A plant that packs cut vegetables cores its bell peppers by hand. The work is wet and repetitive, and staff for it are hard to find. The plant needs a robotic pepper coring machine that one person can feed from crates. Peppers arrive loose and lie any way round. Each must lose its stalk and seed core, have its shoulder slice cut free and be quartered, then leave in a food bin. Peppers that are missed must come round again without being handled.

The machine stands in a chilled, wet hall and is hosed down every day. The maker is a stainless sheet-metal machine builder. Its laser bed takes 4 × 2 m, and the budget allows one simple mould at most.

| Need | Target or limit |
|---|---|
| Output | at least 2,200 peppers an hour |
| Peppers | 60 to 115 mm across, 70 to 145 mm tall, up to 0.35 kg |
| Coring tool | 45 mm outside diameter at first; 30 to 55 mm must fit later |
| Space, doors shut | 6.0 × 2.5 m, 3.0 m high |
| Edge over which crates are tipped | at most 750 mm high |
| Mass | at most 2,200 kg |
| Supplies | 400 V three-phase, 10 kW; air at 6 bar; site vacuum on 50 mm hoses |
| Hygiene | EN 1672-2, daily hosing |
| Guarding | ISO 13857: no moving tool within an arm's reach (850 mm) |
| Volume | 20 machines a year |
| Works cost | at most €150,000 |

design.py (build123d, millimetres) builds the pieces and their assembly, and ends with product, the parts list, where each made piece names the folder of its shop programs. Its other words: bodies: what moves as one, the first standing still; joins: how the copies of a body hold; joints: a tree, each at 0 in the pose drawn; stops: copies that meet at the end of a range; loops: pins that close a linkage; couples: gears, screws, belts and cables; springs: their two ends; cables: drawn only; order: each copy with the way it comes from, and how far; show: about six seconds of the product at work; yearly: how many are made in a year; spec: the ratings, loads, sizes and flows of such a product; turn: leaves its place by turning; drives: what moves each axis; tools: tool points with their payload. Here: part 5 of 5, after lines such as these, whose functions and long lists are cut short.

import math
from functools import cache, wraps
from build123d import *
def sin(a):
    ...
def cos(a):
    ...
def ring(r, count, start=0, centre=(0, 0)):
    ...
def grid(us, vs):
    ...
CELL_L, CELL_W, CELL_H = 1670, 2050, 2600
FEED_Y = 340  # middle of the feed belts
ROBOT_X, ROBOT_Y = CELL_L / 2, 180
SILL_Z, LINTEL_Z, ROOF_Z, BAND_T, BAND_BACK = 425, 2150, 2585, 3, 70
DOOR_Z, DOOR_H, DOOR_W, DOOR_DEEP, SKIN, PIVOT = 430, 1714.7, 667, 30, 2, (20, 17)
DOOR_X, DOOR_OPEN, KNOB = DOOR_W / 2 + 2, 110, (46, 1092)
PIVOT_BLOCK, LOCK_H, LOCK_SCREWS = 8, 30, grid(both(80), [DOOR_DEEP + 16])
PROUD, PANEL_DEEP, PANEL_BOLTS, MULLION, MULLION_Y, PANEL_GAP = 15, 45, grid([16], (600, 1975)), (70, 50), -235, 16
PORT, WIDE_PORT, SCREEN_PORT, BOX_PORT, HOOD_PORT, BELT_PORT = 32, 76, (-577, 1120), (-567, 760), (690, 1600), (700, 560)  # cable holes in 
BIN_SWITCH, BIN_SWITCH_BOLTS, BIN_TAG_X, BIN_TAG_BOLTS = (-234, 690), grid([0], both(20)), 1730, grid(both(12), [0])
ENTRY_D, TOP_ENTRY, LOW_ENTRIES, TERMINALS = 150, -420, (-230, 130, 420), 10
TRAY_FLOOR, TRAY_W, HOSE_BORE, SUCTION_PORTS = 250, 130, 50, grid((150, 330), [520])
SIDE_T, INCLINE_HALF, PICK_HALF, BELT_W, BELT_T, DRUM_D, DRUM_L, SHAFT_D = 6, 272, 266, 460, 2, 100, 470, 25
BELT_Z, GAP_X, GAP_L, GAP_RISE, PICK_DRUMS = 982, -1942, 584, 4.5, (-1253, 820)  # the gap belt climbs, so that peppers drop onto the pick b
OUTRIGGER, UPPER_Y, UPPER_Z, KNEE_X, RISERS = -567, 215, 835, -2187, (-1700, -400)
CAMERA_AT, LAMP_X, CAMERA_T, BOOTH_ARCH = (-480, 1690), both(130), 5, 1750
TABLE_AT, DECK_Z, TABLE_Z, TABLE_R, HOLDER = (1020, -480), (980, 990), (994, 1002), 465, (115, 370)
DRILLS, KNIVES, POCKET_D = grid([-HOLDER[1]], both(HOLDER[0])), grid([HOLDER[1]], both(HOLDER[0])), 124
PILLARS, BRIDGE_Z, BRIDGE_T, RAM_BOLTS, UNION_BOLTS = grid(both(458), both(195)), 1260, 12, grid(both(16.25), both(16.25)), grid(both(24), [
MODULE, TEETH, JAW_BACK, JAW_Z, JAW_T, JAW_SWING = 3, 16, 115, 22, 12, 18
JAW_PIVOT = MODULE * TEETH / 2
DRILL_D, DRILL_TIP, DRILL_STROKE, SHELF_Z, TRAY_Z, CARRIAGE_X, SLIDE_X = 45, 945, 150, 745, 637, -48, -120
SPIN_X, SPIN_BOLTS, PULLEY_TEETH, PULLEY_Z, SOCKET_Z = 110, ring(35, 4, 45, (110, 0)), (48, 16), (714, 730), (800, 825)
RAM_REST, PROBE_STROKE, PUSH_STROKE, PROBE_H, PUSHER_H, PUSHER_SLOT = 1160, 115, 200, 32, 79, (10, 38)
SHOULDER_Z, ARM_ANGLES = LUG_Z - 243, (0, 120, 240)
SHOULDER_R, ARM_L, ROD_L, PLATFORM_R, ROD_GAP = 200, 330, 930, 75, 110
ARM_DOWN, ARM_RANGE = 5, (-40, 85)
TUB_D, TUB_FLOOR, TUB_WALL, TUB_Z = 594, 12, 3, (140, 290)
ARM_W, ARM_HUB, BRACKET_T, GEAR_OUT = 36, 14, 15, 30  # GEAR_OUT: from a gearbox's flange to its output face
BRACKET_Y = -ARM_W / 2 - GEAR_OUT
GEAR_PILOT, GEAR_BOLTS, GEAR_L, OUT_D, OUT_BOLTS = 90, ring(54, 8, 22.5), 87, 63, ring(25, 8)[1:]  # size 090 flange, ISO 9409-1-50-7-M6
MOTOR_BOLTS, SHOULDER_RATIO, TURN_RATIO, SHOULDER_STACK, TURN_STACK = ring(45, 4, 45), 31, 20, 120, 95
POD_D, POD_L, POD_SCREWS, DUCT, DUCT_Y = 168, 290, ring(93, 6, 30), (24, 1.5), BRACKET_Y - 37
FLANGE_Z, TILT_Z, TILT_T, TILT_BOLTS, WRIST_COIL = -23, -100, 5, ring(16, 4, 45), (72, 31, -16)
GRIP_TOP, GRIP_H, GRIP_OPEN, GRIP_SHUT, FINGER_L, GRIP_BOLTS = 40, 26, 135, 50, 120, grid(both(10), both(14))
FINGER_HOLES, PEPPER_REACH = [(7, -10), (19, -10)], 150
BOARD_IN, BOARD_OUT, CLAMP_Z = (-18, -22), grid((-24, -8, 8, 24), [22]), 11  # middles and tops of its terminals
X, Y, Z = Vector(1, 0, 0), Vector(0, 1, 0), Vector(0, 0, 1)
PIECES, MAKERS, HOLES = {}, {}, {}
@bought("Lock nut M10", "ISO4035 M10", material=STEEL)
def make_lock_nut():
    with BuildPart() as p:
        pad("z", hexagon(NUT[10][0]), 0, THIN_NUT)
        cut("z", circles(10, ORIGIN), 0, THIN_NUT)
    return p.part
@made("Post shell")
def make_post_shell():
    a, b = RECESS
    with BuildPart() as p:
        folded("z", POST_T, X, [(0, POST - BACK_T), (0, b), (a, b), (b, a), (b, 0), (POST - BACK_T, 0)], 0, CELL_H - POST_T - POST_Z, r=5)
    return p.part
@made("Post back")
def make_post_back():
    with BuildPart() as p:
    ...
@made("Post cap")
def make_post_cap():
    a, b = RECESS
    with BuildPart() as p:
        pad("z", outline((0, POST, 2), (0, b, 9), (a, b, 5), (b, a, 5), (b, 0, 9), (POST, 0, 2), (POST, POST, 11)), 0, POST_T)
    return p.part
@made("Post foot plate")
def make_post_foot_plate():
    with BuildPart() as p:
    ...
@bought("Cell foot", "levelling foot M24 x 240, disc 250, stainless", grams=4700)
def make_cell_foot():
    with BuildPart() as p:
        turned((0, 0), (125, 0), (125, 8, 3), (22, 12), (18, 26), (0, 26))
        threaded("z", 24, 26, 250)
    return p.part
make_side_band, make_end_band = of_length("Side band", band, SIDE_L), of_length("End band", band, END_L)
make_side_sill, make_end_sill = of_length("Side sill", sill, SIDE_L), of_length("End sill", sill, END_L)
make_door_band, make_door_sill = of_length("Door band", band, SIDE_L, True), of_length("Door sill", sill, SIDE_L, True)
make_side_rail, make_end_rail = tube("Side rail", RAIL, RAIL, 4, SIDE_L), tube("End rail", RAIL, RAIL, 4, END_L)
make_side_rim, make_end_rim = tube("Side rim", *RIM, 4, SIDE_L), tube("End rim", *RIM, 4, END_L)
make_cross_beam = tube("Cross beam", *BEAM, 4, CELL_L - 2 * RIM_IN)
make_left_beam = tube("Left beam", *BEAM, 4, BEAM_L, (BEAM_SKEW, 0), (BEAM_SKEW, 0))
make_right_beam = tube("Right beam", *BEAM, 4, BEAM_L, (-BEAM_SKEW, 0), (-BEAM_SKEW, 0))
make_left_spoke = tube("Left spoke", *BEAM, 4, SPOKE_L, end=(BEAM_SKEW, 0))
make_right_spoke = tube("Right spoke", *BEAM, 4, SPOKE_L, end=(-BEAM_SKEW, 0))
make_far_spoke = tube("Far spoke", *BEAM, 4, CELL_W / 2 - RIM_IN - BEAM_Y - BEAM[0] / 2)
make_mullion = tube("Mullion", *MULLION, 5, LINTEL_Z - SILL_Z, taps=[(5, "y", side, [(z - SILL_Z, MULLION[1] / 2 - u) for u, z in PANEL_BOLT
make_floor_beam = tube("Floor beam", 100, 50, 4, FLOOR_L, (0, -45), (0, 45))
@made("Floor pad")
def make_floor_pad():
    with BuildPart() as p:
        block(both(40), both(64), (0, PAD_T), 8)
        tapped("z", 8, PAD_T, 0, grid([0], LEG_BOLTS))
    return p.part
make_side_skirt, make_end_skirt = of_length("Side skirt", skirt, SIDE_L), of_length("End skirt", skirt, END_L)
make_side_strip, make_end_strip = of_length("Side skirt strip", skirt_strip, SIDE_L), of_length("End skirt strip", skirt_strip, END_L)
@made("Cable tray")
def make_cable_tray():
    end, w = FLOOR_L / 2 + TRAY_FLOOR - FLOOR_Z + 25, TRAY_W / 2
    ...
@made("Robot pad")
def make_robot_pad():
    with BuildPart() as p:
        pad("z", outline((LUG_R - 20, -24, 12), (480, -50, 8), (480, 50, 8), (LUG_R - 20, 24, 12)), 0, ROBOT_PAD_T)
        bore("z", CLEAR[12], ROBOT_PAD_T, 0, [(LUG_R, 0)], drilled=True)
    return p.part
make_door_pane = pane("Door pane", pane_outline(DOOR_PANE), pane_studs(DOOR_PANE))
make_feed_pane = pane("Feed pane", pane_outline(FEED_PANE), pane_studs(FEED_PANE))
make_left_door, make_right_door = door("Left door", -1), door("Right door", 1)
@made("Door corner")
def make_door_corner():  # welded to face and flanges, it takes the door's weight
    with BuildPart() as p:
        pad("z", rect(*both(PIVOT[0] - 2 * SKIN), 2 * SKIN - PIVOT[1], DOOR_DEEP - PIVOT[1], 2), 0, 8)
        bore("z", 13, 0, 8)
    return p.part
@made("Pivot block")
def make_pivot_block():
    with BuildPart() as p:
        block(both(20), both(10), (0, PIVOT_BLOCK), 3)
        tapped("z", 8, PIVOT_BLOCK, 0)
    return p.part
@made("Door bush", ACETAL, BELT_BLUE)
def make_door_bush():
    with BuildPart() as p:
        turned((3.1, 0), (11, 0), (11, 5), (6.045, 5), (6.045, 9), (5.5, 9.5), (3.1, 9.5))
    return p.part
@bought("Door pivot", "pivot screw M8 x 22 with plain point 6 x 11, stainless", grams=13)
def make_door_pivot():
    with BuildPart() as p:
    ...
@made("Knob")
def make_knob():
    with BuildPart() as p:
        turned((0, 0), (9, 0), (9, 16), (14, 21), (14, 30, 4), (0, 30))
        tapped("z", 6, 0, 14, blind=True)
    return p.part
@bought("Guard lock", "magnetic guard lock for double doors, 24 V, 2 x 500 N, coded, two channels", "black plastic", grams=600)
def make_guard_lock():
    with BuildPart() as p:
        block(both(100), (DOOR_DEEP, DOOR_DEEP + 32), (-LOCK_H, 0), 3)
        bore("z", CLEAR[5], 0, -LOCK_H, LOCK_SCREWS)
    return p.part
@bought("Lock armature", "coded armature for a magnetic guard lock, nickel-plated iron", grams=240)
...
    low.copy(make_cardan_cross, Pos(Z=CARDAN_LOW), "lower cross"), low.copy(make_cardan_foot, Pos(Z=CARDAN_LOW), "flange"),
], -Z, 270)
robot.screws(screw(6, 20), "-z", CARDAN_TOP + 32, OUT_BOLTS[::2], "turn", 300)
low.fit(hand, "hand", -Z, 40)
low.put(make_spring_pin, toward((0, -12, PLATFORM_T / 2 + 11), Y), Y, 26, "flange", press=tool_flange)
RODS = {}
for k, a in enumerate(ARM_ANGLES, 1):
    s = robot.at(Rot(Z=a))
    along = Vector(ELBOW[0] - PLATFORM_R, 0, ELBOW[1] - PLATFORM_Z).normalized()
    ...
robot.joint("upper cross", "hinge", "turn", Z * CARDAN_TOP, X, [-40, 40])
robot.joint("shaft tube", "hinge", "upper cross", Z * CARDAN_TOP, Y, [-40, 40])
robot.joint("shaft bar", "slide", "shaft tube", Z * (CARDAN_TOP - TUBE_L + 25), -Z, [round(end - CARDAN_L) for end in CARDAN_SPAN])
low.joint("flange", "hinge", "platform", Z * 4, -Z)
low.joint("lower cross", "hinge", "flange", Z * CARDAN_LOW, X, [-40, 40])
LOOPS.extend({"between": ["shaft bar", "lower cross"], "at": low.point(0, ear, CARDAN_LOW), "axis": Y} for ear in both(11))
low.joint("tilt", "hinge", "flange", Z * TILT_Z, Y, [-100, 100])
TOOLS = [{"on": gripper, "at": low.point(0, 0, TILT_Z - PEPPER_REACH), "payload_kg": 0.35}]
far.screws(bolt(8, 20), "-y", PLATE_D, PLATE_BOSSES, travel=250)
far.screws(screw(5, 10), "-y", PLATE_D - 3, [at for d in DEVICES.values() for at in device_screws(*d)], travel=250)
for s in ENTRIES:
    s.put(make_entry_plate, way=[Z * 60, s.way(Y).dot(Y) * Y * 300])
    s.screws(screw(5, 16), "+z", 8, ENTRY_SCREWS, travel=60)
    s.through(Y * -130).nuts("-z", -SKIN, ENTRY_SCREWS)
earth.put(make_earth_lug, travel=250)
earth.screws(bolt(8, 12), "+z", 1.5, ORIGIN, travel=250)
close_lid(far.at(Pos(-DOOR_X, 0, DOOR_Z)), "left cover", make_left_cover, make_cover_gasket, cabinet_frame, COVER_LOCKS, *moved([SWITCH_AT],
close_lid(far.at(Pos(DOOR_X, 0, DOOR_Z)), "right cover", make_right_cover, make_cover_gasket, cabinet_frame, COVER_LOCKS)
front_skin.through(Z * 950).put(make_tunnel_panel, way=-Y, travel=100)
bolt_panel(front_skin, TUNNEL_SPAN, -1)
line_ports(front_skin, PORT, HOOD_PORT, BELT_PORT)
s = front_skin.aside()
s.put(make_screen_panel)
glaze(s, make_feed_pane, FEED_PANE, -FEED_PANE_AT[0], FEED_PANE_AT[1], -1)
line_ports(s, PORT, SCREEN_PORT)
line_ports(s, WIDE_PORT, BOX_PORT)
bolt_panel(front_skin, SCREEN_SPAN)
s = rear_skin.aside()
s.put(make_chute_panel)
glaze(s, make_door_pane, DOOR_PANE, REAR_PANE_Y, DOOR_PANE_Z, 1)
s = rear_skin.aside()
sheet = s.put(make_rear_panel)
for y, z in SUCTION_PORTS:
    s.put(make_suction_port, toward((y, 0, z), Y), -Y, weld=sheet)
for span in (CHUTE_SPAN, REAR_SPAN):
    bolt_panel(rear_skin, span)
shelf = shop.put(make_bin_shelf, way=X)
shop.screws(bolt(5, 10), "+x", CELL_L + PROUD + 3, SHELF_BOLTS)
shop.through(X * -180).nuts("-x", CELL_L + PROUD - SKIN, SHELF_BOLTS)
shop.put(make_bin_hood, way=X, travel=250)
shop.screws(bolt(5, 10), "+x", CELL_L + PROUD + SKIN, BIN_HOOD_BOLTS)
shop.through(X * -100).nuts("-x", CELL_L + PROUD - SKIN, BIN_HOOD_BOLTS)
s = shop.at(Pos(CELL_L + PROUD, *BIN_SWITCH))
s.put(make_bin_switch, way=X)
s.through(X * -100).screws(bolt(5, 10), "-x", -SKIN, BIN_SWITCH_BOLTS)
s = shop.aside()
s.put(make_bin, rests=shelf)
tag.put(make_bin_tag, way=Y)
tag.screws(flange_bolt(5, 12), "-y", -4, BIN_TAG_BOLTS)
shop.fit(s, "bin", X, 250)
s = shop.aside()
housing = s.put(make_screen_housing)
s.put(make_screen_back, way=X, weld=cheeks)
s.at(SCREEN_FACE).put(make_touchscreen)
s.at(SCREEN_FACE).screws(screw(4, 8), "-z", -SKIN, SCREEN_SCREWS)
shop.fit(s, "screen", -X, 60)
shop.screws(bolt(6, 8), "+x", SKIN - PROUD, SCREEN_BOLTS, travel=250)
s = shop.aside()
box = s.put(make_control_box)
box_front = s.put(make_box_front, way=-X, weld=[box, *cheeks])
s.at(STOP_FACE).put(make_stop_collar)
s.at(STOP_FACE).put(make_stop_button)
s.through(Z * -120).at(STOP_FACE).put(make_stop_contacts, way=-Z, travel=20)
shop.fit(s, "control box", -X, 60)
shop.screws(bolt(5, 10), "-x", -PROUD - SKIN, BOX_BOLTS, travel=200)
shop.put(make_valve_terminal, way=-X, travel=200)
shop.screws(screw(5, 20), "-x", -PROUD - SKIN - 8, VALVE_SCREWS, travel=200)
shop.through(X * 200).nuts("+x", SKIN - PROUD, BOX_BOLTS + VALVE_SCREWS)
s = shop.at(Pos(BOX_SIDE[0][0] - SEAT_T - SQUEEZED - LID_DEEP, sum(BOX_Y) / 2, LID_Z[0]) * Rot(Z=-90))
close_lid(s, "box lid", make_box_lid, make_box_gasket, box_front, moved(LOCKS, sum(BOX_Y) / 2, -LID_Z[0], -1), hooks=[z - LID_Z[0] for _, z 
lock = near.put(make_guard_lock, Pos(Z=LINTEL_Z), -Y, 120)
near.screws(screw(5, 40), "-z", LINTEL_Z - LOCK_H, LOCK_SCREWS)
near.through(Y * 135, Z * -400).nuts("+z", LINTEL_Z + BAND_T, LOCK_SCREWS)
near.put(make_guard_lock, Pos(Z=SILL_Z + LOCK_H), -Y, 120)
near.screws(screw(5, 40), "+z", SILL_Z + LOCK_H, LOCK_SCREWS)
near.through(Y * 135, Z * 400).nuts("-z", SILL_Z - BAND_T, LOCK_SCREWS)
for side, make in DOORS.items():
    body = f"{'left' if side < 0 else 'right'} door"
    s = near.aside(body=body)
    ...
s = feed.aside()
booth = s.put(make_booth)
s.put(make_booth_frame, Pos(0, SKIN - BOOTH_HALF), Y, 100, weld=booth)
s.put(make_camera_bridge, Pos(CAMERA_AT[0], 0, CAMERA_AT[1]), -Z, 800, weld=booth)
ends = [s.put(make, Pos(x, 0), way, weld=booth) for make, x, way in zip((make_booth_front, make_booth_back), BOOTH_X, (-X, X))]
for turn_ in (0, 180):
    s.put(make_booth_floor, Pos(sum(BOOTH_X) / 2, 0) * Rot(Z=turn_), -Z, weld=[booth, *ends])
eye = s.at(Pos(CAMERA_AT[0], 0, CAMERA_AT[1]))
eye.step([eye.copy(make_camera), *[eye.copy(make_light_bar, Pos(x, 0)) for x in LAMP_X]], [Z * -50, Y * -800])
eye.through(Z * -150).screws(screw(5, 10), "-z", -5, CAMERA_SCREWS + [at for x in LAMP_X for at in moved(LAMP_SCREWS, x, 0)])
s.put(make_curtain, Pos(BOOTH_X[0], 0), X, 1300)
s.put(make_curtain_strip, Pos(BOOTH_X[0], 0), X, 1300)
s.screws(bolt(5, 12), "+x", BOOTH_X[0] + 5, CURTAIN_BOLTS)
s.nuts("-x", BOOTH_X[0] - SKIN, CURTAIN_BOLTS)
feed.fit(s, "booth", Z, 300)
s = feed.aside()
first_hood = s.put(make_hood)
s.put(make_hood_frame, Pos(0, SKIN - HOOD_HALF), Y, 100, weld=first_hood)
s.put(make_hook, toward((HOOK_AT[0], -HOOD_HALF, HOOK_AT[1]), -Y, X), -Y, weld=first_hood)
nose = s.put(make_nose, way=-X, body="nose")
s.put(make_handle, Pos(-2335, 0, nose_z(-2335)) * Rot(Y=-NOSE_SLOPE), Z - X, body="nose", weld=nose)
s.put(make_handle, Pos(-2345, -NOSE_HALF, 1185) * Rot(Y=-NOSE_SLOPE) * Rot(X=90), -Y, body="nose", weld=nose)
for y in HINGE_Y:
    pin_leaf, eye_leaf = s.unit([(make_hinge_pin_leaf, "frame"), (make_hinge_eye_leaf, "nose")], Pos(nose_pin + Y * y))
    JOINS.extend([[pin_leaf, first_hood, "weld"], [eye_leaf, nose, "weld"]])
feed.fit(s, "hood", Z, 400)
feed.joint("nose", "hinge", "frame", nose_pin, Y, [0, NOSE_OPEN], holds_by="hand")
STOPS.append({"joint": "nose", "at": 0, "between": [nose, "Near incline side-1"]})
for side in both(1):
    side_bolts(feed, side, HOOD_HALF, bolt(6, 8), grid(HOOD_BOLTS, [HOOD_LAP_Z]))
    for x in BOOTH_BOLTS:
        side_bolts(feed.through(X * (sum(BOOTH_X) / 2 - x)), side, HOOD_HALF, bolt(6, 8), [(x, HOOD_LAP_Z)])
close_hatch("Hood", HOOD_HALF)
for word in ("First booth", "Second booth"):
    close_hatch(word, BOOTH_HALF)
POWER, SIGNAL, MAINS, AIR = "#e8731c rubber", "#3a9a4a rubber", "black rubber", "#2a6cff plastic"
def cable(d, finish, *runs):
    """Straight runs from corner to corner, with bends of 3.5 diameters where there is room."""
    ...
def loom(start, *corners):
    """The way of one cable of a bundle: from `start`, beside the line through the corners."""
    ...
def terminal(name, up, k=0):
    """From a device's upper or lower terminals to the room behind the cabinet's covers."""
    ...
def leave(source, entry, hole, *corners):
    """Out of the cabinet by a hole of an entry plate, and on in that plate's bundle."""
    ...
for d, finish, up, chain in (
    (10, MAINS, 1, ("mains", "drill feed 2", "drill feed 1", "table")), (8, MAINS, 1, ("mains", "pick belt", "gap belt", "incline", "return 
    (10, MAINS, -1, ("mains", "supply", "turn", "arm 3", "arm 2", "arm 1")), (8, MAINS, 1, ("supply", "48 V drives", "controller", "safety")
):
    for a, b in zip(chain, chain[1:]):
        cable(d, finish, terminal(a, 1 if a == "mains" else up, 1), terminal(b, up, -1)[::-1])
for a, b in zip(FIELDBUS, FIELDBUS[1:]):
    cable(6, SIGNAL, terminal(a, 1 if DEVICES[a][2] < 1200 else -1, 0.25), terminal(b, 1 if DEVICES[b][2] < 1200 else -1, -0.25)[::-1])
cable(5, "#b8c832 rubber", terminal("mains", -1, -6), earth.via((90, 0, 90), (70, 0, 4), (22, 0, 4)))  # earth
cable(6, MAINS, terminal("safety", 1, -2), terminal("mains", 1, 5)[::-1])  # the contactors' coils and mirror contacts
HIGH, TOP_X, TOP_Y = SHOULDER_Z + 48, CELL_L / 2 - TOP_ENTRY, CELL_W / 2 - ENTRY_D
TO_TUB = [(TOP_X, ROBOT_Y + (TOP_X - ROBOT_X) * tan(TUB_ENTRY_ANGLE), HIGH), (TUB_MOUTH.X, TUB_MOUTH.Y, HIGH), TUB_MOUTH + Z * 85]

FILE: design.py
def into_pod(k, u, v, *last):
    """Down an arm's duct, at (u, v) from its middle, to a socket of the motor."""
    duct = DUCT_Y - BRACKET_Y + GEAR_L + v
    return MOTORS[f"arm {k}"].via((u, TUB_Z[0] + 70, duct), (u, 54, duct), *last)


for k, over in ((1, []), (2, []), (3, [(-60, 130, TUB_Z[0] + 75)])):
    name, socket = f"arm {k}", 26 - SHOULDER_STACK
    cable(10, POWER, leave(terminal(name, 1, -1), 0, k - 1, *TO_TUB), robot.via(*over), into_pod(k, -4.6, 0, (-4.6, 54, socket + 60), (-4.6, 54, socket)))
    cable(7, SIGNAL, leave(terminal(name, 1, 1), 0, k + 5, *TO_TUB), robot.via(*over), into_pod(k, 5, 3, (34, 54, -20), (50, 0, -90), (50, 0, -SHOULDER_STACK - 44)))
    cable(4, MAINS, board.via((*BOARD_OUT[k - 1], CLAMP_Z), (*BOARD_OUT[k - 1], 50)), robot.via(*[(0, 110, TUB_Z[0] + 60)] * (k == 1)), into_pod(k, 4, -5, (7, 54, socket + 60), (7, 54, socket)))
s, socket = MOTORS["turn"], 13 - TURN_STACK
cable(10, POWER, leave(terminal("turn", 1, -1), 0, 3, *TO_TUB), s.via((130, 110, 0), (5, 130, socket), (5, 62, socket)))
cable(7, SIGNAL, leave(terminal("turn", 1, 1), 0, 9, *TO_TUB), s.via((100, 0, -TURN_STACK - 55), (58, 0, -TURN_STACK - 55)))
cable(4, MAINS, board.via((*BOARD_OUT[3], CLAMP_Z), (*BOARD_OUT[3], 50)), s.via((-7, 110, socket), (-7, 62, socket)))
cable(6, MAINS, leave(terminal("safety", 1, 0), 0, 4, *TO_TUB), robot.via((-60, 110, TUB_Z[0] + 90)), board.via((*BOARD_IN, 60), (*BOARD_IN, CLAMP_Z)))


def down_the_arm(k, d, lift):
    """Along an upper arm, round the elbow in a loop, and down a rod."""
    s, y = robot.at(Rot(Z=ARM_ANGLES[k - 1]) * Pos(SHOULDER_R, 0) * Rot(Y=ARM_DOWN), f"arm {k}"), ARM_W / 2 + d / 2 + 0.5
    shoulder = s.via((0, 110, 60 + lift), body="frame") + s.via((-40, 70, 40 + lift), (50, y, lift), (ARM_L - 70, y, lift), (ARM_L, y, 60 + lift), (ARM_L + 80, -20, 50 + lift))
    rod = RODS[k][0].via((-60, lift, ROD_L - 40), (-14 - d / 2, lift, ROD_L - 140), (-14 - d / 2, lift, 140), (-60, lift, 30))
    return shoulder + rod


def round_the_wrist(k, lift, start, end):
    """In under the platform from an arm's rod, and on in a flat spiral, which winds up or opens as the flange turns."""
    outer, inner, z = WRIST_COIL
    corner = lambda r, a: (r * cos(a), r * sin(a), z + lift / 2)
    spiral = [corner(outer + (inner - outer) * (a - start) / (end - start), a) for a in range(start, end + 1, 45)]
    return low.via(corner(110, ARM_ANGLES[k - 1] - 30)) + low.via(*spiral, body="flange")


cable(6, POWER, leave(terminal("48 V drives", 1, 0), 0, 10, TO_TUB[0]), down_the_arm(1, 6, 0), round_the_wrist(1, 0, 0, 540), low.via((-31, -40, -32), (-28, -90, -32), (0, -90, TILT_Z), (0, -46, TILT_Z), body="flange"))
cable(5, SIGNAL, leave(terminal("safety", 1, 2), 0, 11, (TOP_X, TOP_Y - 70, HIGH))[:-1], shop.via((1480, TOP_Y, HIGH), (1480, -900, HIGH), (CELL_L / 2 + 50, -900, HIGH)), near.via((50, 125, LINTEL_Z - LOCK_H / 2), (50, DOOR_DEEP + 32, LINTEL_Z - LOCK_H / 2)))
eye = feed.at(Pos(CAMERA_AT[0], 0, CAMERA_AT[1]))
cable(9, SIGNAL, leave(terminal("controller", 1, -6), 0, 5, (TOP_X, TOP_Y - 70, HIGH))[:-1], shop.via((200, TOP_Y, HIGH), (110, HOOD_PORT[0], HIGH), (110, *HOOD_PORT), (-200, *HOOD_PORT)), eye.via((0, 150, -65), (0, 38, -65)))
for x in LAMP_X:
    cable(5, MAINS, eye.via(*[(math.copysign(u, x), 0, z) for u, z in ((30, -40), (60, -40), (80, -18), (abs(x) - 20, -18))]))

# Under the cell
LOW, CORER_X, BOX_X, BELTS_X = TRAY_FLOOR + 18, *[CELL_L / 2 - u for u in LOW_ENTRIES]
for hole, (d, finish, k) in zip((2, 3), ((10, POWER, -1), (7, SIGNAL, 1))):
    cable(d, finish, leave(terminal("table", -1, k), 1, hole, (CORER_X, -250, LOW)), corer.via((-6 * k, 150, DECK_Z[0] - 257), (-6 * k, 64, DECK_Z[0] - 257)))
for n, at in enumerate(DRILLS):
    s, lift, y = corer.at(Pos(*at)), f"drill feed {n + 1}", TABLE_AT[1] + at[1]
    for hole, (d, finish, k) in zip((n + 6, n + 8), ((10, POWER, -1), (7, SIGNAL, 1))):
        cable(d, finish, leave(terminal(lift, -1, k), 1, hole, (CORER_X, y + 90, LOW), (CORER_X, y + 90, 338))[:-1], s.via((330, 5 * k, 338), (CARRIAGE_X + 4, 5 * k, 338)))
    cable(8, POWER, leave(terminal("48 V drives", -1, 1.5 * (2 * n - 1)), 1, n, (CORER_X, y - 50, LOW)), s.via((300, -50, 480), (170, -50, 560)), s.via((230, -20, 680), (230, 0, SHELF_Z + 58), (SPIN_X + 44, 0, SHELF_Z + 58), body=lift))
    cable(5, SIGNAL, leave(terminal("controller", -1, -5 + n), 1, n + 4, (CORER_X, -440, LOW), (CORER_X, -440, 560), (410, -440, 560), (410, -440, 1380)),
          s.via((-90, 0, 1380), (-19, 0, 1380)))
    cable(5, SIGNAL, leave(terminal("controller", -1, -3 + n), 1, n + 10, (CORER_X, -440, LOW), (CORER_X, -440, 560), (410, -440, 560), (410, -440, 1380), (1220, -440, 1380)),
          corer.at(Pos(*KNIVES[n])).via((-90, 0, 1380), (-19, 0, 1380)))
    port_y, port_z = SUCTION_PORTS[n]
    cable(56, "#9db4c8 plastic", s.via((0, 0, TRAY_Z - 40), body=lift), s.via((0, 0, 400)), shop.via((1300 - 130 * n, y, 400), (1300 - 130 * n, port_y, port_z), (CELL_L + PROUD - 45, port_y, port_z)))

for k, (name, s) in enumerate((name, MOTORS[name]) for name in ("pick belt", "pick belt", "gap belt", "incline", "return belt")):
    d, finish, source = (6, SIGNAL, terminal("controller", -1, 6)) if k == 0 else (9, POWER, terminal(name, -1))
    start, plug = leave(source, 3, k, (BELTS_X, BELT_PORT[0], 340)), s.via((175 + 24 * (k == 0), -110, 64), (175 + 24 * (k == 0), -48, 64))
    if name == "pick belt":
        cable(d, finish, start, shop.via((plug[0][1].X, 670, 500)), plug)
        continue
    y, z = ring(6.5, 3, 90, BELT_PORT)[k - 2]
    outside = shop.via((110, y, z), (-120, y, z)) + feed.via((-230, INCLINE_HALF + 5, UPPER_Z + 12 * (2 - k)), (-1760 if k == 2 else -2150, INCLINE_HALF + 5, UPPER_Z + 12 * (2 - k)))
    cable(d, finish, start, outside, feed.via((-2420, 290, 610), (-2420, -380, 610)) if name == "return belt" else [], plug)

cable(12, MAINS, leave(terminal("mains", -1, 5), 3, 11, (BELTS_X, 790, 340), (BELTS_X, 790, 15), (BELTS_X, CELL_W / 2 + 60, 15)))
cable(5, SIGNAL, leave(terminal("safety", -1, 1), 2, 9, (BOX_X, -820, LOW), (BOX_X, -820, 380)), near.via((0, 150, SILL_Z + LOCK_H / 2), (0, DOOR_DEEP + 32, SILL_Z + LOCK_H / 2)))
cable(5, SIGNAL, leave(terminal("safety", -1, -2), 2, 8, (BOX_X, -120, LOW), (BOX_X, -120, 345), (1560, -120, 345)), shop.via((1560, *BIN_SWITCH), (CELL_L + PROUD, *BIN_SWITCH)))

# The control box: its valves, the stop button and the screen
TO_BOX, VALVES_TOP = [(BOX_X, TABLE_AT[1], LOW), (BOX_X, TABLE_AT[1], 350), (190, TABLE_AT[1], 350)], Vector(-60, BOX_PORT[0], 670)
PORT_LANES = grid((-19.5, -6.5, 6.5, 19.5), (-19.5, -6.5, 6.5, 19.5))


def from_valves(k, *corners):
    return loom(VALVES_TOP + Vector(PORT_LANES[k]), VALVES_TOP, (VALVES_TOP.X, *BOX_PORT), *corners)


cable(7, SIGNAL, leave(terminal("controller", -1, 0), 2, 2, *TO_BOX), from_valves(15, (150, *BOX_PORT))[::-1])
cable(5, SIGNAL, leave(terminal("safety", -1, -1), 2, 1, *TO_BOX), from_valves(3, (150, *BOX_PORT))[::-1])  # dump valve
cable(6, SIGNAL, leave(terminal("safety", -1, 2), 2, 3, *TO_BOX), from_valves(0, (150, *BOX_PORT))[:0:-1], shop.at(STOP_FACE).via((0, 0, -90), (0, 0, -SKIN - 44)))
cable(9, SIGNAL, leave(terminal("controller", -1, 3), 2, 4, *TO_BOX), shop.via((220, *SCREEN_PORT), (-40, *SCREEN_PORT)), shop.at(SCREEN_FACE).via((0, 0, -70), (0, 0, -40)))
cable(12, AIR, shop.via((BOX_X + 85, CELL_W / 2 + 60, 6), (BOX_X + 85, 790, 6), (BOX_X + 85, 790, 330), (BOX_X + 50, 640, 300), (BOX_X + 50, -430, 300), (660, -430, 370), (250, -430, 370)), from_valves(5, (250, *BOX_PORT))[::-1])
for k, x, z in ((6, 300, BRIDGE_Z - 30), (14, 322, BRIDGE_Z - 55)):
    cable(12, AIR, from_valves(k, (x, *BOX_PORT)), corer.via((x - TABLE_AT[0], 0, z), (-35, 0, z)))
rams = [(at, stroke) for places, stroke in ((DRILLS, PROBE_STROKE), (KNIVES, PUSH_STROKE)) for at in places]
for k, (((x, y), stroke), upper) in zip((4, 7, 8, 9, 10, 11, 12, 13), grid(rams, (0, 1))):
    z = BRIDGE_Z + BRIDGE_T + 14 + upper * (stroke + 66)
    way = from_valves(k, (360, *BOX_PORT), (360, TABLE_AT[1], 1000), (360, TABLE_AT[1], 1320), (TABLE_AT[0] + x - 70, TABLE_AT[1], 1320))
    cable(6, AIR, way, corer.via((x, y * 0.45, z), (x, y - math.copysign(23, y), z)))
for k, (y, lift) in enumerate(((50, -4), (66, 4)), 1):
    way = from_valves(k, (100, *BOX_PORT), (100, MULLION_Y, 1100), (100, MULLION_Y, HIGH), (100, ROBOT_Y + 340, HIGH))
    cable(4, AIR, way, down_the_arm(2, 4, lift), round_the_wrist(2, lift, 135, 720), low.via((31, 30, lift * 0.6 - 30), (0, y, lift * 0.6 - 32), body="flange"), tilt.via((0, y, -5), (0, y, 10 - GRIP_TOP)))
for place in holder_places():
    s = corer.at(Pos(Z=TABLE_Z[1] + 13) * place, "table")
    out = (place.position + Plane(place).y_dir * -170).normalized()
    x = -JAW_PIVOT
    cable(4, AIR, corer.via(out * 35 + Z * (TABLE_Z[1] + 28), out * 90 + Z * (TABLE_Z[1] + 28), body="table"), s.via((x - 55, -JAW_BACK - 60, 0), (x - 55, -JAW_BACK, 0), (x - 30, -JAW_BACK, 0)))

def copies(name):
    return [place * MAKERS[name]() for place in AT[name]]


if __name__ == "__main__":
    assembly = Compound(children=[
        *copies("Post foot plate"),  # Post foot plate
        *copies("Post back"),  # Post back
        *copies("Post shell"),  # Post shell
        *copies("Post cap"),  # Post cap
        *copies("Side rail"),  # Side rail
        *copies("Side rim"),  # Side rim
        *copies("End rail"),  # End rail
        *copies("End rim"),  # End rim
        *copies("Side skirt"),  # Side skirt
        *copies("End skirt"),  # End skirt
        *copies("Side skirt strip"),  # Side skirt strip
        *copies("End skirt strip"),  # End skirt strip
        *copies("Floor beam"),  # Floor beam
        *copies("Floor pad"),  # Floor pad
        *copies("Cable tray"),  # Cable tray
        *copies("Cabinet"),  # Cabinet
        *copies("Plate boss"),  # Plate boss
        *copies("Door sill"),  # Door sill
        *copies("Pivot block"),  # Pivot block
        *copies("Door band"),  # Door band
        *copies("End sill"),  # End sill
        *copies("End band"),  # End band
        *copies("Side sill"),  # Side sill
        *copies("Side band"),  # Side band
        *copies("Cabinet frame"),  # Cabinet frame
        *copies("Cross beam"),  # Cross beam
        *copies("Far spoke"),  # Far spoke
        *copies("Left beam"),  # Left beam
        *copies("Left spoke"),  # Left spoke
        *copies("Right beam"),  # Right beam
        *copies("Right spoke"),  # Right spoke
        *copies("Robot pad"),  # Robot pad
        *copies("Mullion"),  # Mullion
        *copies("Apron"),  # Apron
        *copies("Cell foot"),  # Cell foot
        *copies("Nut M24"),  # Nut M24
        *copies("Pick prop"),  # Pick prop
        *copies("Return prop"),  # Return prop
        *copies("Front beam"),  # Front beam
        *copies("Tube cap"),  # Tube cap
        *copies("Rear beam"),  # Rear beam
        *copies("Stand leg"),  # Stand leg
        *copies("Leg plate"),  # Leg plate
        *copies("Gusset"),  # Gusset
        *copies("Front brace"),  # Front brace
        *copies("Rear brace"),  # Rear brace
        *copies("Brace cap"),  # Brace cap
        *copies("Long brace"),  # Long brace
        *copies("Tie"),  # Tie
        *copies("Rail post"),  # Rail post
        *copies("Strut"),  # Strut
        *copies("Upper rail"),  # Upper rail
        *copies("Riser"),  # Riser
        *copies("Incline lug"),  # Incline lug
        *copies("Return lug"),  # Return lug
        *copies("Nut M16"),  # Nut M16
        *copies("Stand foot"),  # Stand foot
        *copies("Foot spindle"),  # Foot spindle
        *copies("Near pick side"),  # Near pick side
        *copies("Funnel guide"),  # Funnel guide
        *copies("Far pick side"),  # Far pick side
        *copies("Near incline side"),  # Near incline side
        *copies("Take-up block"),  # Take-up block
        *copies("Spout"),  # Spout
        *copies("Knob"),  # Knob
        *copies("Bolt M6x16"),  # Bolt M6x16
        *copies("Far incline side"),  # Far incline side
        *copies("Incline bed"),  # Incline bed
        *copies("Incline spacer"),  # Incline spacer
        *copies("Gap bed"),  # Gap bed
        *copies("Pick spacer"),  # Pick spacer
        *copies("Pick bed"),  # Pick bed
        *copies("Pick skid"),  # Pick skid
        *copies("Head shaft"),  # Head shaft
        *copies("Drum disc"),  # Drum disc
        *copies("Wide drum"),  # Wide drum
        *copies("Pick shaft"),  # Pick shaft
        *copies("Idler hub"),  # Idler hub
        *copies("Bearing 6205 inner"),  # Bearing 6205 inner
        *copies("Bearing 6205 outer"),  # Bearing 6205 outer
        *copies("Tail axle"),  # Tail axle
        *copies("Tail sleeve"),  # Tail sleeve
        *copies("Pick axle"),  # Pick axle
        *copies("Pick sleeve"),  # Pick sleeve
        *copies("Incline belt"),  # Incline belt
        *copies("Gap belt"),  # Gap belt
        *copies("Pick belt"),  # Pick belt
        *copies("Bolt M8x20"),  # Bolt M8x20
        *copies("Bolt M8x25"),  # Bolt M8x25
        *copies("Bolt M10x20"),  # Bolt M10x20
        *copies("Bolt M6x12"),  # Bolt M6x12
        *copies("Bearing housing"),  # Bearing housing
        *copies("Bearing insert"),  # Bearing insert
        *copies("Nut M10"),  # Nut M10
        *copies("Bolt M10x30"),  # Bolt M10x30
        *copies("Bearing cap"),  # Bearing cap
        *copies("Key"),  # Key
        *copies("Gearmotor"),  # Gearmotor
        *copies("Gearmotor hub"),  # Gearmotor hub
        *copies("Screw M8x20"),  # Screw M8x20
        *copies("Screw M6x90"),  # Screw M6x90
        *copies("Tail guard"),  # Tail guard
        *copies("Guard cheek"),  # Guard cheek
        *copies("Bolt M6x10"),  # Bolt M6x10
        *copies("Nut M12"),  # Nut M12
        *copies("Take-up rod"),  # Take-up rod
        *copies("Hopper"),  # Hopper
        *copies("Long hopper stay"),  # Long hopper stay
        *copies("Short hopper stay"),  # Short hopper stay
        *copies("Hopper heel"),  # Hopper heel
        *copies("Hopper liner"),  # Hopper liner
        *copies("Flange bolt M5x12"),  # Flange bolt M5x12
        *copies("Nut M5"),  # Nut M5
        *copies("Near guide"),  # Near guide
        *copies("Guide stay"),  # Guide stay
        *copies("Near liner"),  # Near liner
        *copies("Flange bolt M5x10"),  # Flange bolt M5x10
        *copies("Far guide"),  # Far guide
        *copies("Far liner"),  # Far liner
        *copies("Bolt M8x16"),  # Bolt M8x16
        *copies("Far return side"),  # Far return side
        *copies("Return bed"),  # Return bed
        *copies("Return spacer"),  # Return spacer
        *copies("Return skid"),  # Return skid
        *copies("Return shaft"),  # Return shaft
        *copies("Narrow drum"),  # Narrow drum
        *copies("Return axle"),  # Return axle
        *copies("Return sleeve"),  # Return sleeve
        *copies("Return belt"),  # Return belt
        *copies("Near return side"),  # Near return side
        *copies("Rail stay"),  # Rail stay
        *copies("Return rail"),  # Return rail
        *copies("Return chute"),  # Return chute
        *copies("Return guard"),  # Return guard
        *copies("Bolt M6x8"),  # Bolt M6x8
        *copies("Deck"),  # Deck
        *copies("Corer leg"),  # Corer leg
        *copies("Corer foot"),  # Corer foot
        *copies("Slide bar"),  # Slide bar
        *copies("Blade post"),  # Blade post
        *copies("Drill rest"),  # Drill rest
        *copies("Drill slide"),  # Drill slide
        *copies("Drill carriage"),  # Drill carriage
        *copies("Drill bracket"),  # Drill bracket
        *copies("Screw M6x16"),  # Screw M6x16
        *copies("Spindle housing"),  # Spindle housing
        *copies("Bearing 6810 inner"),  # Bearing 6810 inner
        *copies("Bearing 6810 outer"),  # Bearing 6810 outer
        *copies("Bearing spacer"),  # Bearing spacer
        *copies("Screw M5x14"),  # Screw M5x14
        *copies("Spindle pulley"),  # Spindle pulley
        *copies("Spindle"),  # Spindle
        *copies("Set screw M5x8"),  # Set screw M5x8
        *copies("Drill"),  # Drill
        *copies("Set screw M6x6"),  # Set screw M6x6
        *copies("Spindle motor"),  # Spindle motor
        *copies("Spindle motor rotor"),  # Spindle motor rotor
        *copies("Screw M5x20"),  # Screw M5x20
        *copies("Drill belt"),  # Drill belt
        *copies("Motor pulley"),  # Motor pulley
        *copies("Set screw M5x6"),  # Set screw M5x6
        *copies("Suction spigot"),  # Suction spigot
        *copies("Spigot bracket"),  # Spigot bracket
        *copies("Suction seal"),  # Suction seal
        *copies("Screw M6x20"),  # Screw M6x20
        *copies("Table drive"),  # Table drive
        *copies("Table drive output"),  # Table drive output
        *copies("Knife ledge"),  # Knife ledge
        *copies("Knife seat"),  # Knife seat
        *copies("Lower blade"),  # Lower blade
        *copies("Upper blade"),  # Upper blade
        *copies("Table"),  # Table
        *copies("Holder actuator"),  # Holder actuator
        *copies("Holder vane"),  # Holder vane
        *copies("Screw M5x12"),  # Screw M5x12
        *copies("Driven jaw"),  # Driven jaw
        *copies("Flange bolt M6x10"),  # Flange bolt M6x10
        *copies("Jaw spacer"),  # Jaw spacer
        *copies("Geared jaw"),  # Geared jaw
        *copies("Jaw pivot"),  # Jaw pivot
        *copies("Union rotor"),  # Union rotor
        *copies("Union housing"),  # Union housing
        *copies("Bolt M8x35"),  # Bolt M8x35
        *copies("Cross blade"),  # Cross blade
        *copies("Pillar"),  # Pillar
        *copies("Bolt M12x30"),  # Bolt M12x30
        *copies("Bridge"),  # Bridge
        *copies("Probe cylinder"),  # Probe cylinder
        *copies("Probe rod"),  # Probe rod
        *copies("Screw M6x25"),  # Screw M6x25
        *copies("Lock nut M10"),  # Lock nut M10
        *copies("Probe pad"),  # Probe pad
        *copies("Pusher cylinder"),  # Pusher cylinder
        *copies("Pusher rod"),  # Pusher rod
        *copies("Pusher"),  # Pusher
        *copies("Product chute"),  # Product chute
        *copies("Tub floor"),  # Tub floor
        *copies("Shoulder bracket"),  # Shoulder bracket
        *copies("Pod"),  # Pod
        *copies("Duct"),  # Duct
        *copies("Pod ring"),  # Pod ring
        *copies("Tub wall"),  # Tub wall
        *copies("Lug"),  # Lug
        *copies("Lid ring"),  # Lid ring
        *copies("Shoulder gearbox case"),  # Shoulder gearbox case
        *copies("Shoulder gearbox output"),  # Shoulder gearbox output
        *copies("Shoulder gearbox input"),  # Shoulder gearbox input
        *copies("Shoulder stator"),  # Shoulder stator
        *copies("Shoulder rotor"),  # Shoulder rotor
        *copies("Shoulder brake"),  # Shoulder brake
        *copies("Shoulder encoder"),  # Shoulder encoder
        *copies("Shoulder seal"),  # Shoulder seal
        *copies("Pod shim"),  # Pod shim
        *copies("Pod gasket"),  # Pod gasket
        *copies("Pod lid"),  # Pod lid
        *copies("Bolt M5x10"),  # Bolt M5x10
        *copies("Turn gearbox case"),  # Turn gearbox case
        *copies("Turn gearbox output"),  # Turn gearbox output
        *copies("Turn gearbox input"),  # Turn gearbox input
        *copies("Turn stator"),  # Turn stator
        *copies("Turn rotor"),  # Turn rotor
        *copies("Turn brake"),  # Turn brake
        *copies("Turn encoder"),  # Turn encoder
        *copies("Entry plate"),  # Entry plate
        *copies("Screw M5x16"),  # Screw M5x16
        *copies("Standoff"),  # Standoff
        *copies("Brake board"),  # Brake board
        *copies("Screw M3x6"),  # Screw M3x6
        *copies("Lid shim"),  # Lid shim
        *copies("Lid gasket"),  # Lid gasket
        *copies("Dome"),  # Dome
        *copies("Lug sleeve"),  # Lug sleeve
        *copies("Bolt M12x120"),  # Bolt M12x120
        *copies("Upper arm"),  # Upper arm
        *copies("Elbow bar"),  # Elbow bar
        *copies("Ball stud"),  # Ball stud
        *copies("Dowel 6x16"),  # Dowel 6x16
        *copies("Platform"),  # Platform
        *copies("Bearing 6804 inner"),  # Bearing 6804 inner
        *copies("Bearing 6804 outer"),  # Bearing 6804 outer
        *copies("Bearing cover"),  # Bearing cover
        *copies("Screw M4x10"),  # Screw M4x10
        *copies("Tool flange"),  # Tool flange
        *copies("Dowel 5x12"),  # Dowel 5x12
        *copies("Tilt bracket"),  # Tilt bracket
        *copies("Tilt servo case"),  # Tilt servo case
        *copies("Tilt servo output"),  # Tilt servo output
        *copies("Screw M4x12"),  # Screw M4x12
        *copies("Gripper body"),  # Gripper body
        *copies("Gripper jaw"),  # Gripper jaw
        *copies("Finger"),  # Finger
        *copies("Finger sleeve"),  # Finger sleeve
        *copies("Finger plate"),  # Finger plate
        *copies("Screw M4x30"),  # Screw M4x30
        *copies("Tilt arm"),  # Tilt arm
        *copies("Cardan head"),  # Cardan head
        *copies("Cardan cross"),  # Cardan cross
        *copies("Cardan tube"),  # Cardan tube
        *copies("Cardan bar"),  # Cardan bar
        *copies("Cardan foot"),  # Cardan foot
        *copies("Spring pin"),  # Spring pin
        *copies("Rod"),  # Rod
        *copies("Rod end"),  # Rod end
        *copies("Cup"),  # Cup
        *copies("Rod spring"),  # Rod spring
        *copies("Left mounting plate"),  # Left mounting plate
        *copies("Right mounting plate"),  # Right mounting plate
        *copies("Servo drive"),  # Servo drive
        *copies("Inverter"),  # Inverter
        *copies("Small drive"),  # Small drive
        *copies("Controller"),  # Controller
        *copies("Safety controller"),  # Safety controller
        *copies("Power supply"),  # Power supply
        *copies("Mains unit"),  # Mains unit
        *copies("Screw M5x10"),  # Screw M5x10
        *copies("Earth lug"),  # Earth lug
        *copies("Bolt M8x12"),  # Bolt M8x12
        *copies("Cover gasket"),  # Cover gasket
        *copies("Left cover"),  # Left cover
        *copies("Lock sleeve"),  # Lock sleeve
        *copies("Switch handle"),  # Switch handle
        *copies("Switch nut"),  # Switch nut
        *copies("Lid lock"),  # Lid lock
        *copies("Right cover"),  # Right cover
        *copies("Tunnel panel"),  # Tunnel panel
        *copies("Panel spacer"),  # Panel spacer
        *copies("Bolt M5x8"),  # Bolt M5x8
        *copies("Bolt M5x25"),  # Bolt M5x25
        *copies("Grommet 32"),  # Grommet 32
        *copies("Screen panel"),  # Screen panel
        *copies("Feed pane"),  # Feed pane
        *copies("Grommet 76"),  # Grommet 76
        *copies("Chute panel"),  # Chute panel
        *copies("Door pane"),  # Door pane
        *copies("Rear panel"),  # Rear panel
        *copies("Suction port"),  # Suction port
        *copies("Bin shelf"),  # Bin shelf
        *copies("Bin hood"),  # Bin hood
        *copies("Bin switch"),  # Bin switch
        *copies("Bin"),  # Bin
        *copies("Bin tag"),  # Bin tag
        *copies("Screen housing"),  # Screen housing
        *copies("Screen cheek"),  # Screen cheek
        *copies("Screen back"),  # Screen back
        *copies("Touchscreen"),  # Touchscreen
        *copies("Screw M4x8"),  # Screw M4x8
        *copies("Control box"),  # Control box
        *copies("Box cheek"),  # Box cheek
        *copies("Box front"),  # Box front
        *copies("Stop collar"),  # Stop collar
        *copies("Stop button"),  # Stop button
        *copies("Stop contacts"),  # Stop contacts
        *copies("Valve terminal"),  # Valve terminal
        *copies("Box gasket"),  # Box gasket
        *copies("Box lid"),  # Box lid
        *copies("Lid hook"),  # Lid hook
        *copies("Guard lock"),  # Guard lock
        *copies("Lock armature"),  # Lock armature
        *copies("Screw M5x40"),  # Screw M5x40
        *copies("Left door"),  # Left door
        *copies("Door corner"),  # Door corner
        *copies("Door bush"),  # Door bush
        *copies("Door pivot"),  # Door pivot
        *copies("Right door"),  # Right door
        *copies("Booth"),  # Booth
        *copies("Booth frame"),  # Booth frame
        *copies("Camera bridge"),  # Camera bridge
        *copies("Booth front"),  # Booth front
        *copies("Booth back"),  # Booth back
        *copies("Booth floor"),  # Booth floor
        *copies("Camera"),  # Camera
        *copies("Light bar"),  # Light bar
        *copies("Curtain"),  # Curtain
        *copies("Curtain strip"),  # Curtain strip
        *copies("Bolt M5x12"),  # Bolt M5x12
        *copies("Hood"),  # Hood
        *copies("Hood frame"),  # Hood frame
        *copies("Hook"),  # Hook
        *copies("Nose"),  # Nose
        *copies("Handle"),  # Handle
        *copies("Hinge pin leaf"),  # Hinge pin leaf
        *copies("Hinge eye leaf"),  # Hinge eye leaf
        *copies("Hood hatch"),  # Hood hatch
        *copies("Hood pane"),  # Hood pane
        *copies("Hatch grip"),  # Hatch grip
        *copies("First booth hatch"),  # First booth hatch
        *copies("Second booth hatch"),  # Second booth hatch
    ])


def reach(x, y, z):
    angles = {}
    for k, a in enumerate(ARM_ANGLES, 1):
        out, aside, down = (x - ROBOT_X) * cos(a) + (y - ROBOT_Y) * sin(a) + PLATFORM_R - SHOULDER_R, (y - ROBOT_Y) * cos(a) - (x - ROBOT_X) * sin(a), SHOULDER_Z - z
        span = math.hypot(out, down)
        angles[f"arm {k}"] = math.degrees(math.atan2(down, out) - math.acos((ARM_L**2 + span**2 + aside**2 - ROD_L**2) / (2 * ARM_L * span))) - ARM_DOWN
    return angles


def each(word, value, count=2):
    return {f"{word} {k}": value for k in range(1, count + 1)}


def belts(turned_by):
    return dict.fromkeys(("incline", "gap belt", "pick belt", "return belt"), turned_by)


PICK = (620, FEED_Y, BELT_Z + DRUM_D / 2 + 50 - TILT_Z + PEPPER_REACH)
PLACE = (TABLE_AT[0] + HOLDER[0], TABLE_AT[1] + HOLDER[1] + PEPPER_REACH, TABLE_Z[1] + 70 - TILT_Z)

product = {
    "name": "Robotic bell pepper coring cell",
    "yearly": 20,
    "pieces": {name: PIECES[name] for name in AT},
    "bodies": BODIES,
    "joins": JOINS,  # welds are TIG
    "joints": JOINTS,
    "stops": STOPS,
    "loops": LOOPS,
    "couples": COUPLES,
    "springs": SPRINGS,
    "drives": DRIVES,
    "tools": TOOLS,
    # Rails: 400 V 20 A three-phase from the mains cable, 5 x 2.5 mm2, through main switch and breakers; its earth core goes to a boss of its own;
    # 24 V 20 A and 48 V 20 A from the power supply; air at 6 bar.
    # Arms, turn, table, drill feeds: each a 400 V servo drive (3.3 A, 9.6 A peak), an orange power cable 4 x 1.5 mm2 and a green encoder cable.
    # Robot brakes, 24 V 0.35 A each: safety controller, six-millimetre cable to the brake board in the tub, one black lead to each motor.
    # Table and drill feed brakes: their drives' brake outputs, in the power cables.
    # Tilt servo and two spindle motors: the three-axis 48 V drive (10 A each, 25 A peak), one orange hybrid cable each with encoder and brake cores.
    # Four belt motors: an inverter each (1.5 A), orange cables; the pick belt's encoder and the probes' and pushers' sensors go to the controller's inputs.
    # Camera (24 V and data) from the controller, the two light bars from the camera; touchscreen and valve terminal from the controller.
    # Stop button, the two guard locks and the bin switch: two channels each to the safety controller, which takes the torque off all drives and drops the brakes;
    # a cable of its own works the mains unit's contactors, and another the dump valve.
    # Air: valve terminal to probes, pushers and gripper (two hoses each), and by two hoses of four tubes and the union to the holders. Suction: two hoses of 50.
    "cables": CABLES,
    "order": ORDER,
    "show": [
        {"move": {"left door": DOOR_OPEN, "right door": DOOR_OPEN, **belts(150), **reach(*PICK[:2], PICK[2] + 140)}, "seconds": 0.9},
        {"move": {**belts(220), **reach(*PICK)}, "seconds": 0.4},
        {"move": {**belts(260), **each("finger", 22)}, "seconds": 0.2},
        {"move": {**belts(330), **reach(*PICK[:2], PICK[2] + 180)}, "seconds": 0.4},
        {"move": {**belts(450), **reach(*PLACE[:2], PLACE[2] + 170), "tilt": 90, "turn": -90}, "seconds": 0.7},
        {"move": {**belts(520), **reach(*PLACE)}, "seconds": 0.4},
        {"move": {**belts(560), **each("holder", 8), **each("finger", 0)}, "seconds": 0.2},
        {"move": {**belts(650), **reach(PLACE[0], ROBOT_Y, PLACE[2] + 300)}, "seconds": 0.5},
        {"move": {**belts(790), "table": 90, "tilt": 0, "turn": 0}, "seconds": 0.8},
        {"move": {**belts(930), **each("probe", 50), **each("drill feed", 140), **each("drill motor", 2160), **each("pusher", PUSH_STROKE)}, "seconds": 0.8},
        {"move": {**belts(1050), **each("probe", 0), **each("drill feed", 0), **each("drill motor", 4320), **each("pusher", 0), **reach(*PICK[:2], PICK[2] + 140)}, "seconds": 0.7},
    ],
    "spec": {
        "size": [5305, 2190, 2660],
        "grams": 1_830_000,
        "volts": 400,
        "watts": 10000,
        "flows": [{"of": "air", "bar": 0.2, "in": corer.point(*at, DRILL_TIP - 5), "out": corer.point(*at, TRAY_Z - 35), "bore": 36} for at in DRILLS],  # the cores' suction
        "loads": [
            {"on": "Hopper-1", "newtons": 150, "way": [0, 0, -1]},  # a crate of peppers
            {"on": "Upper blade-1", "newtons": 450, "way": [0, 0, -1]},  # the pusher's force
        ],
    },
}
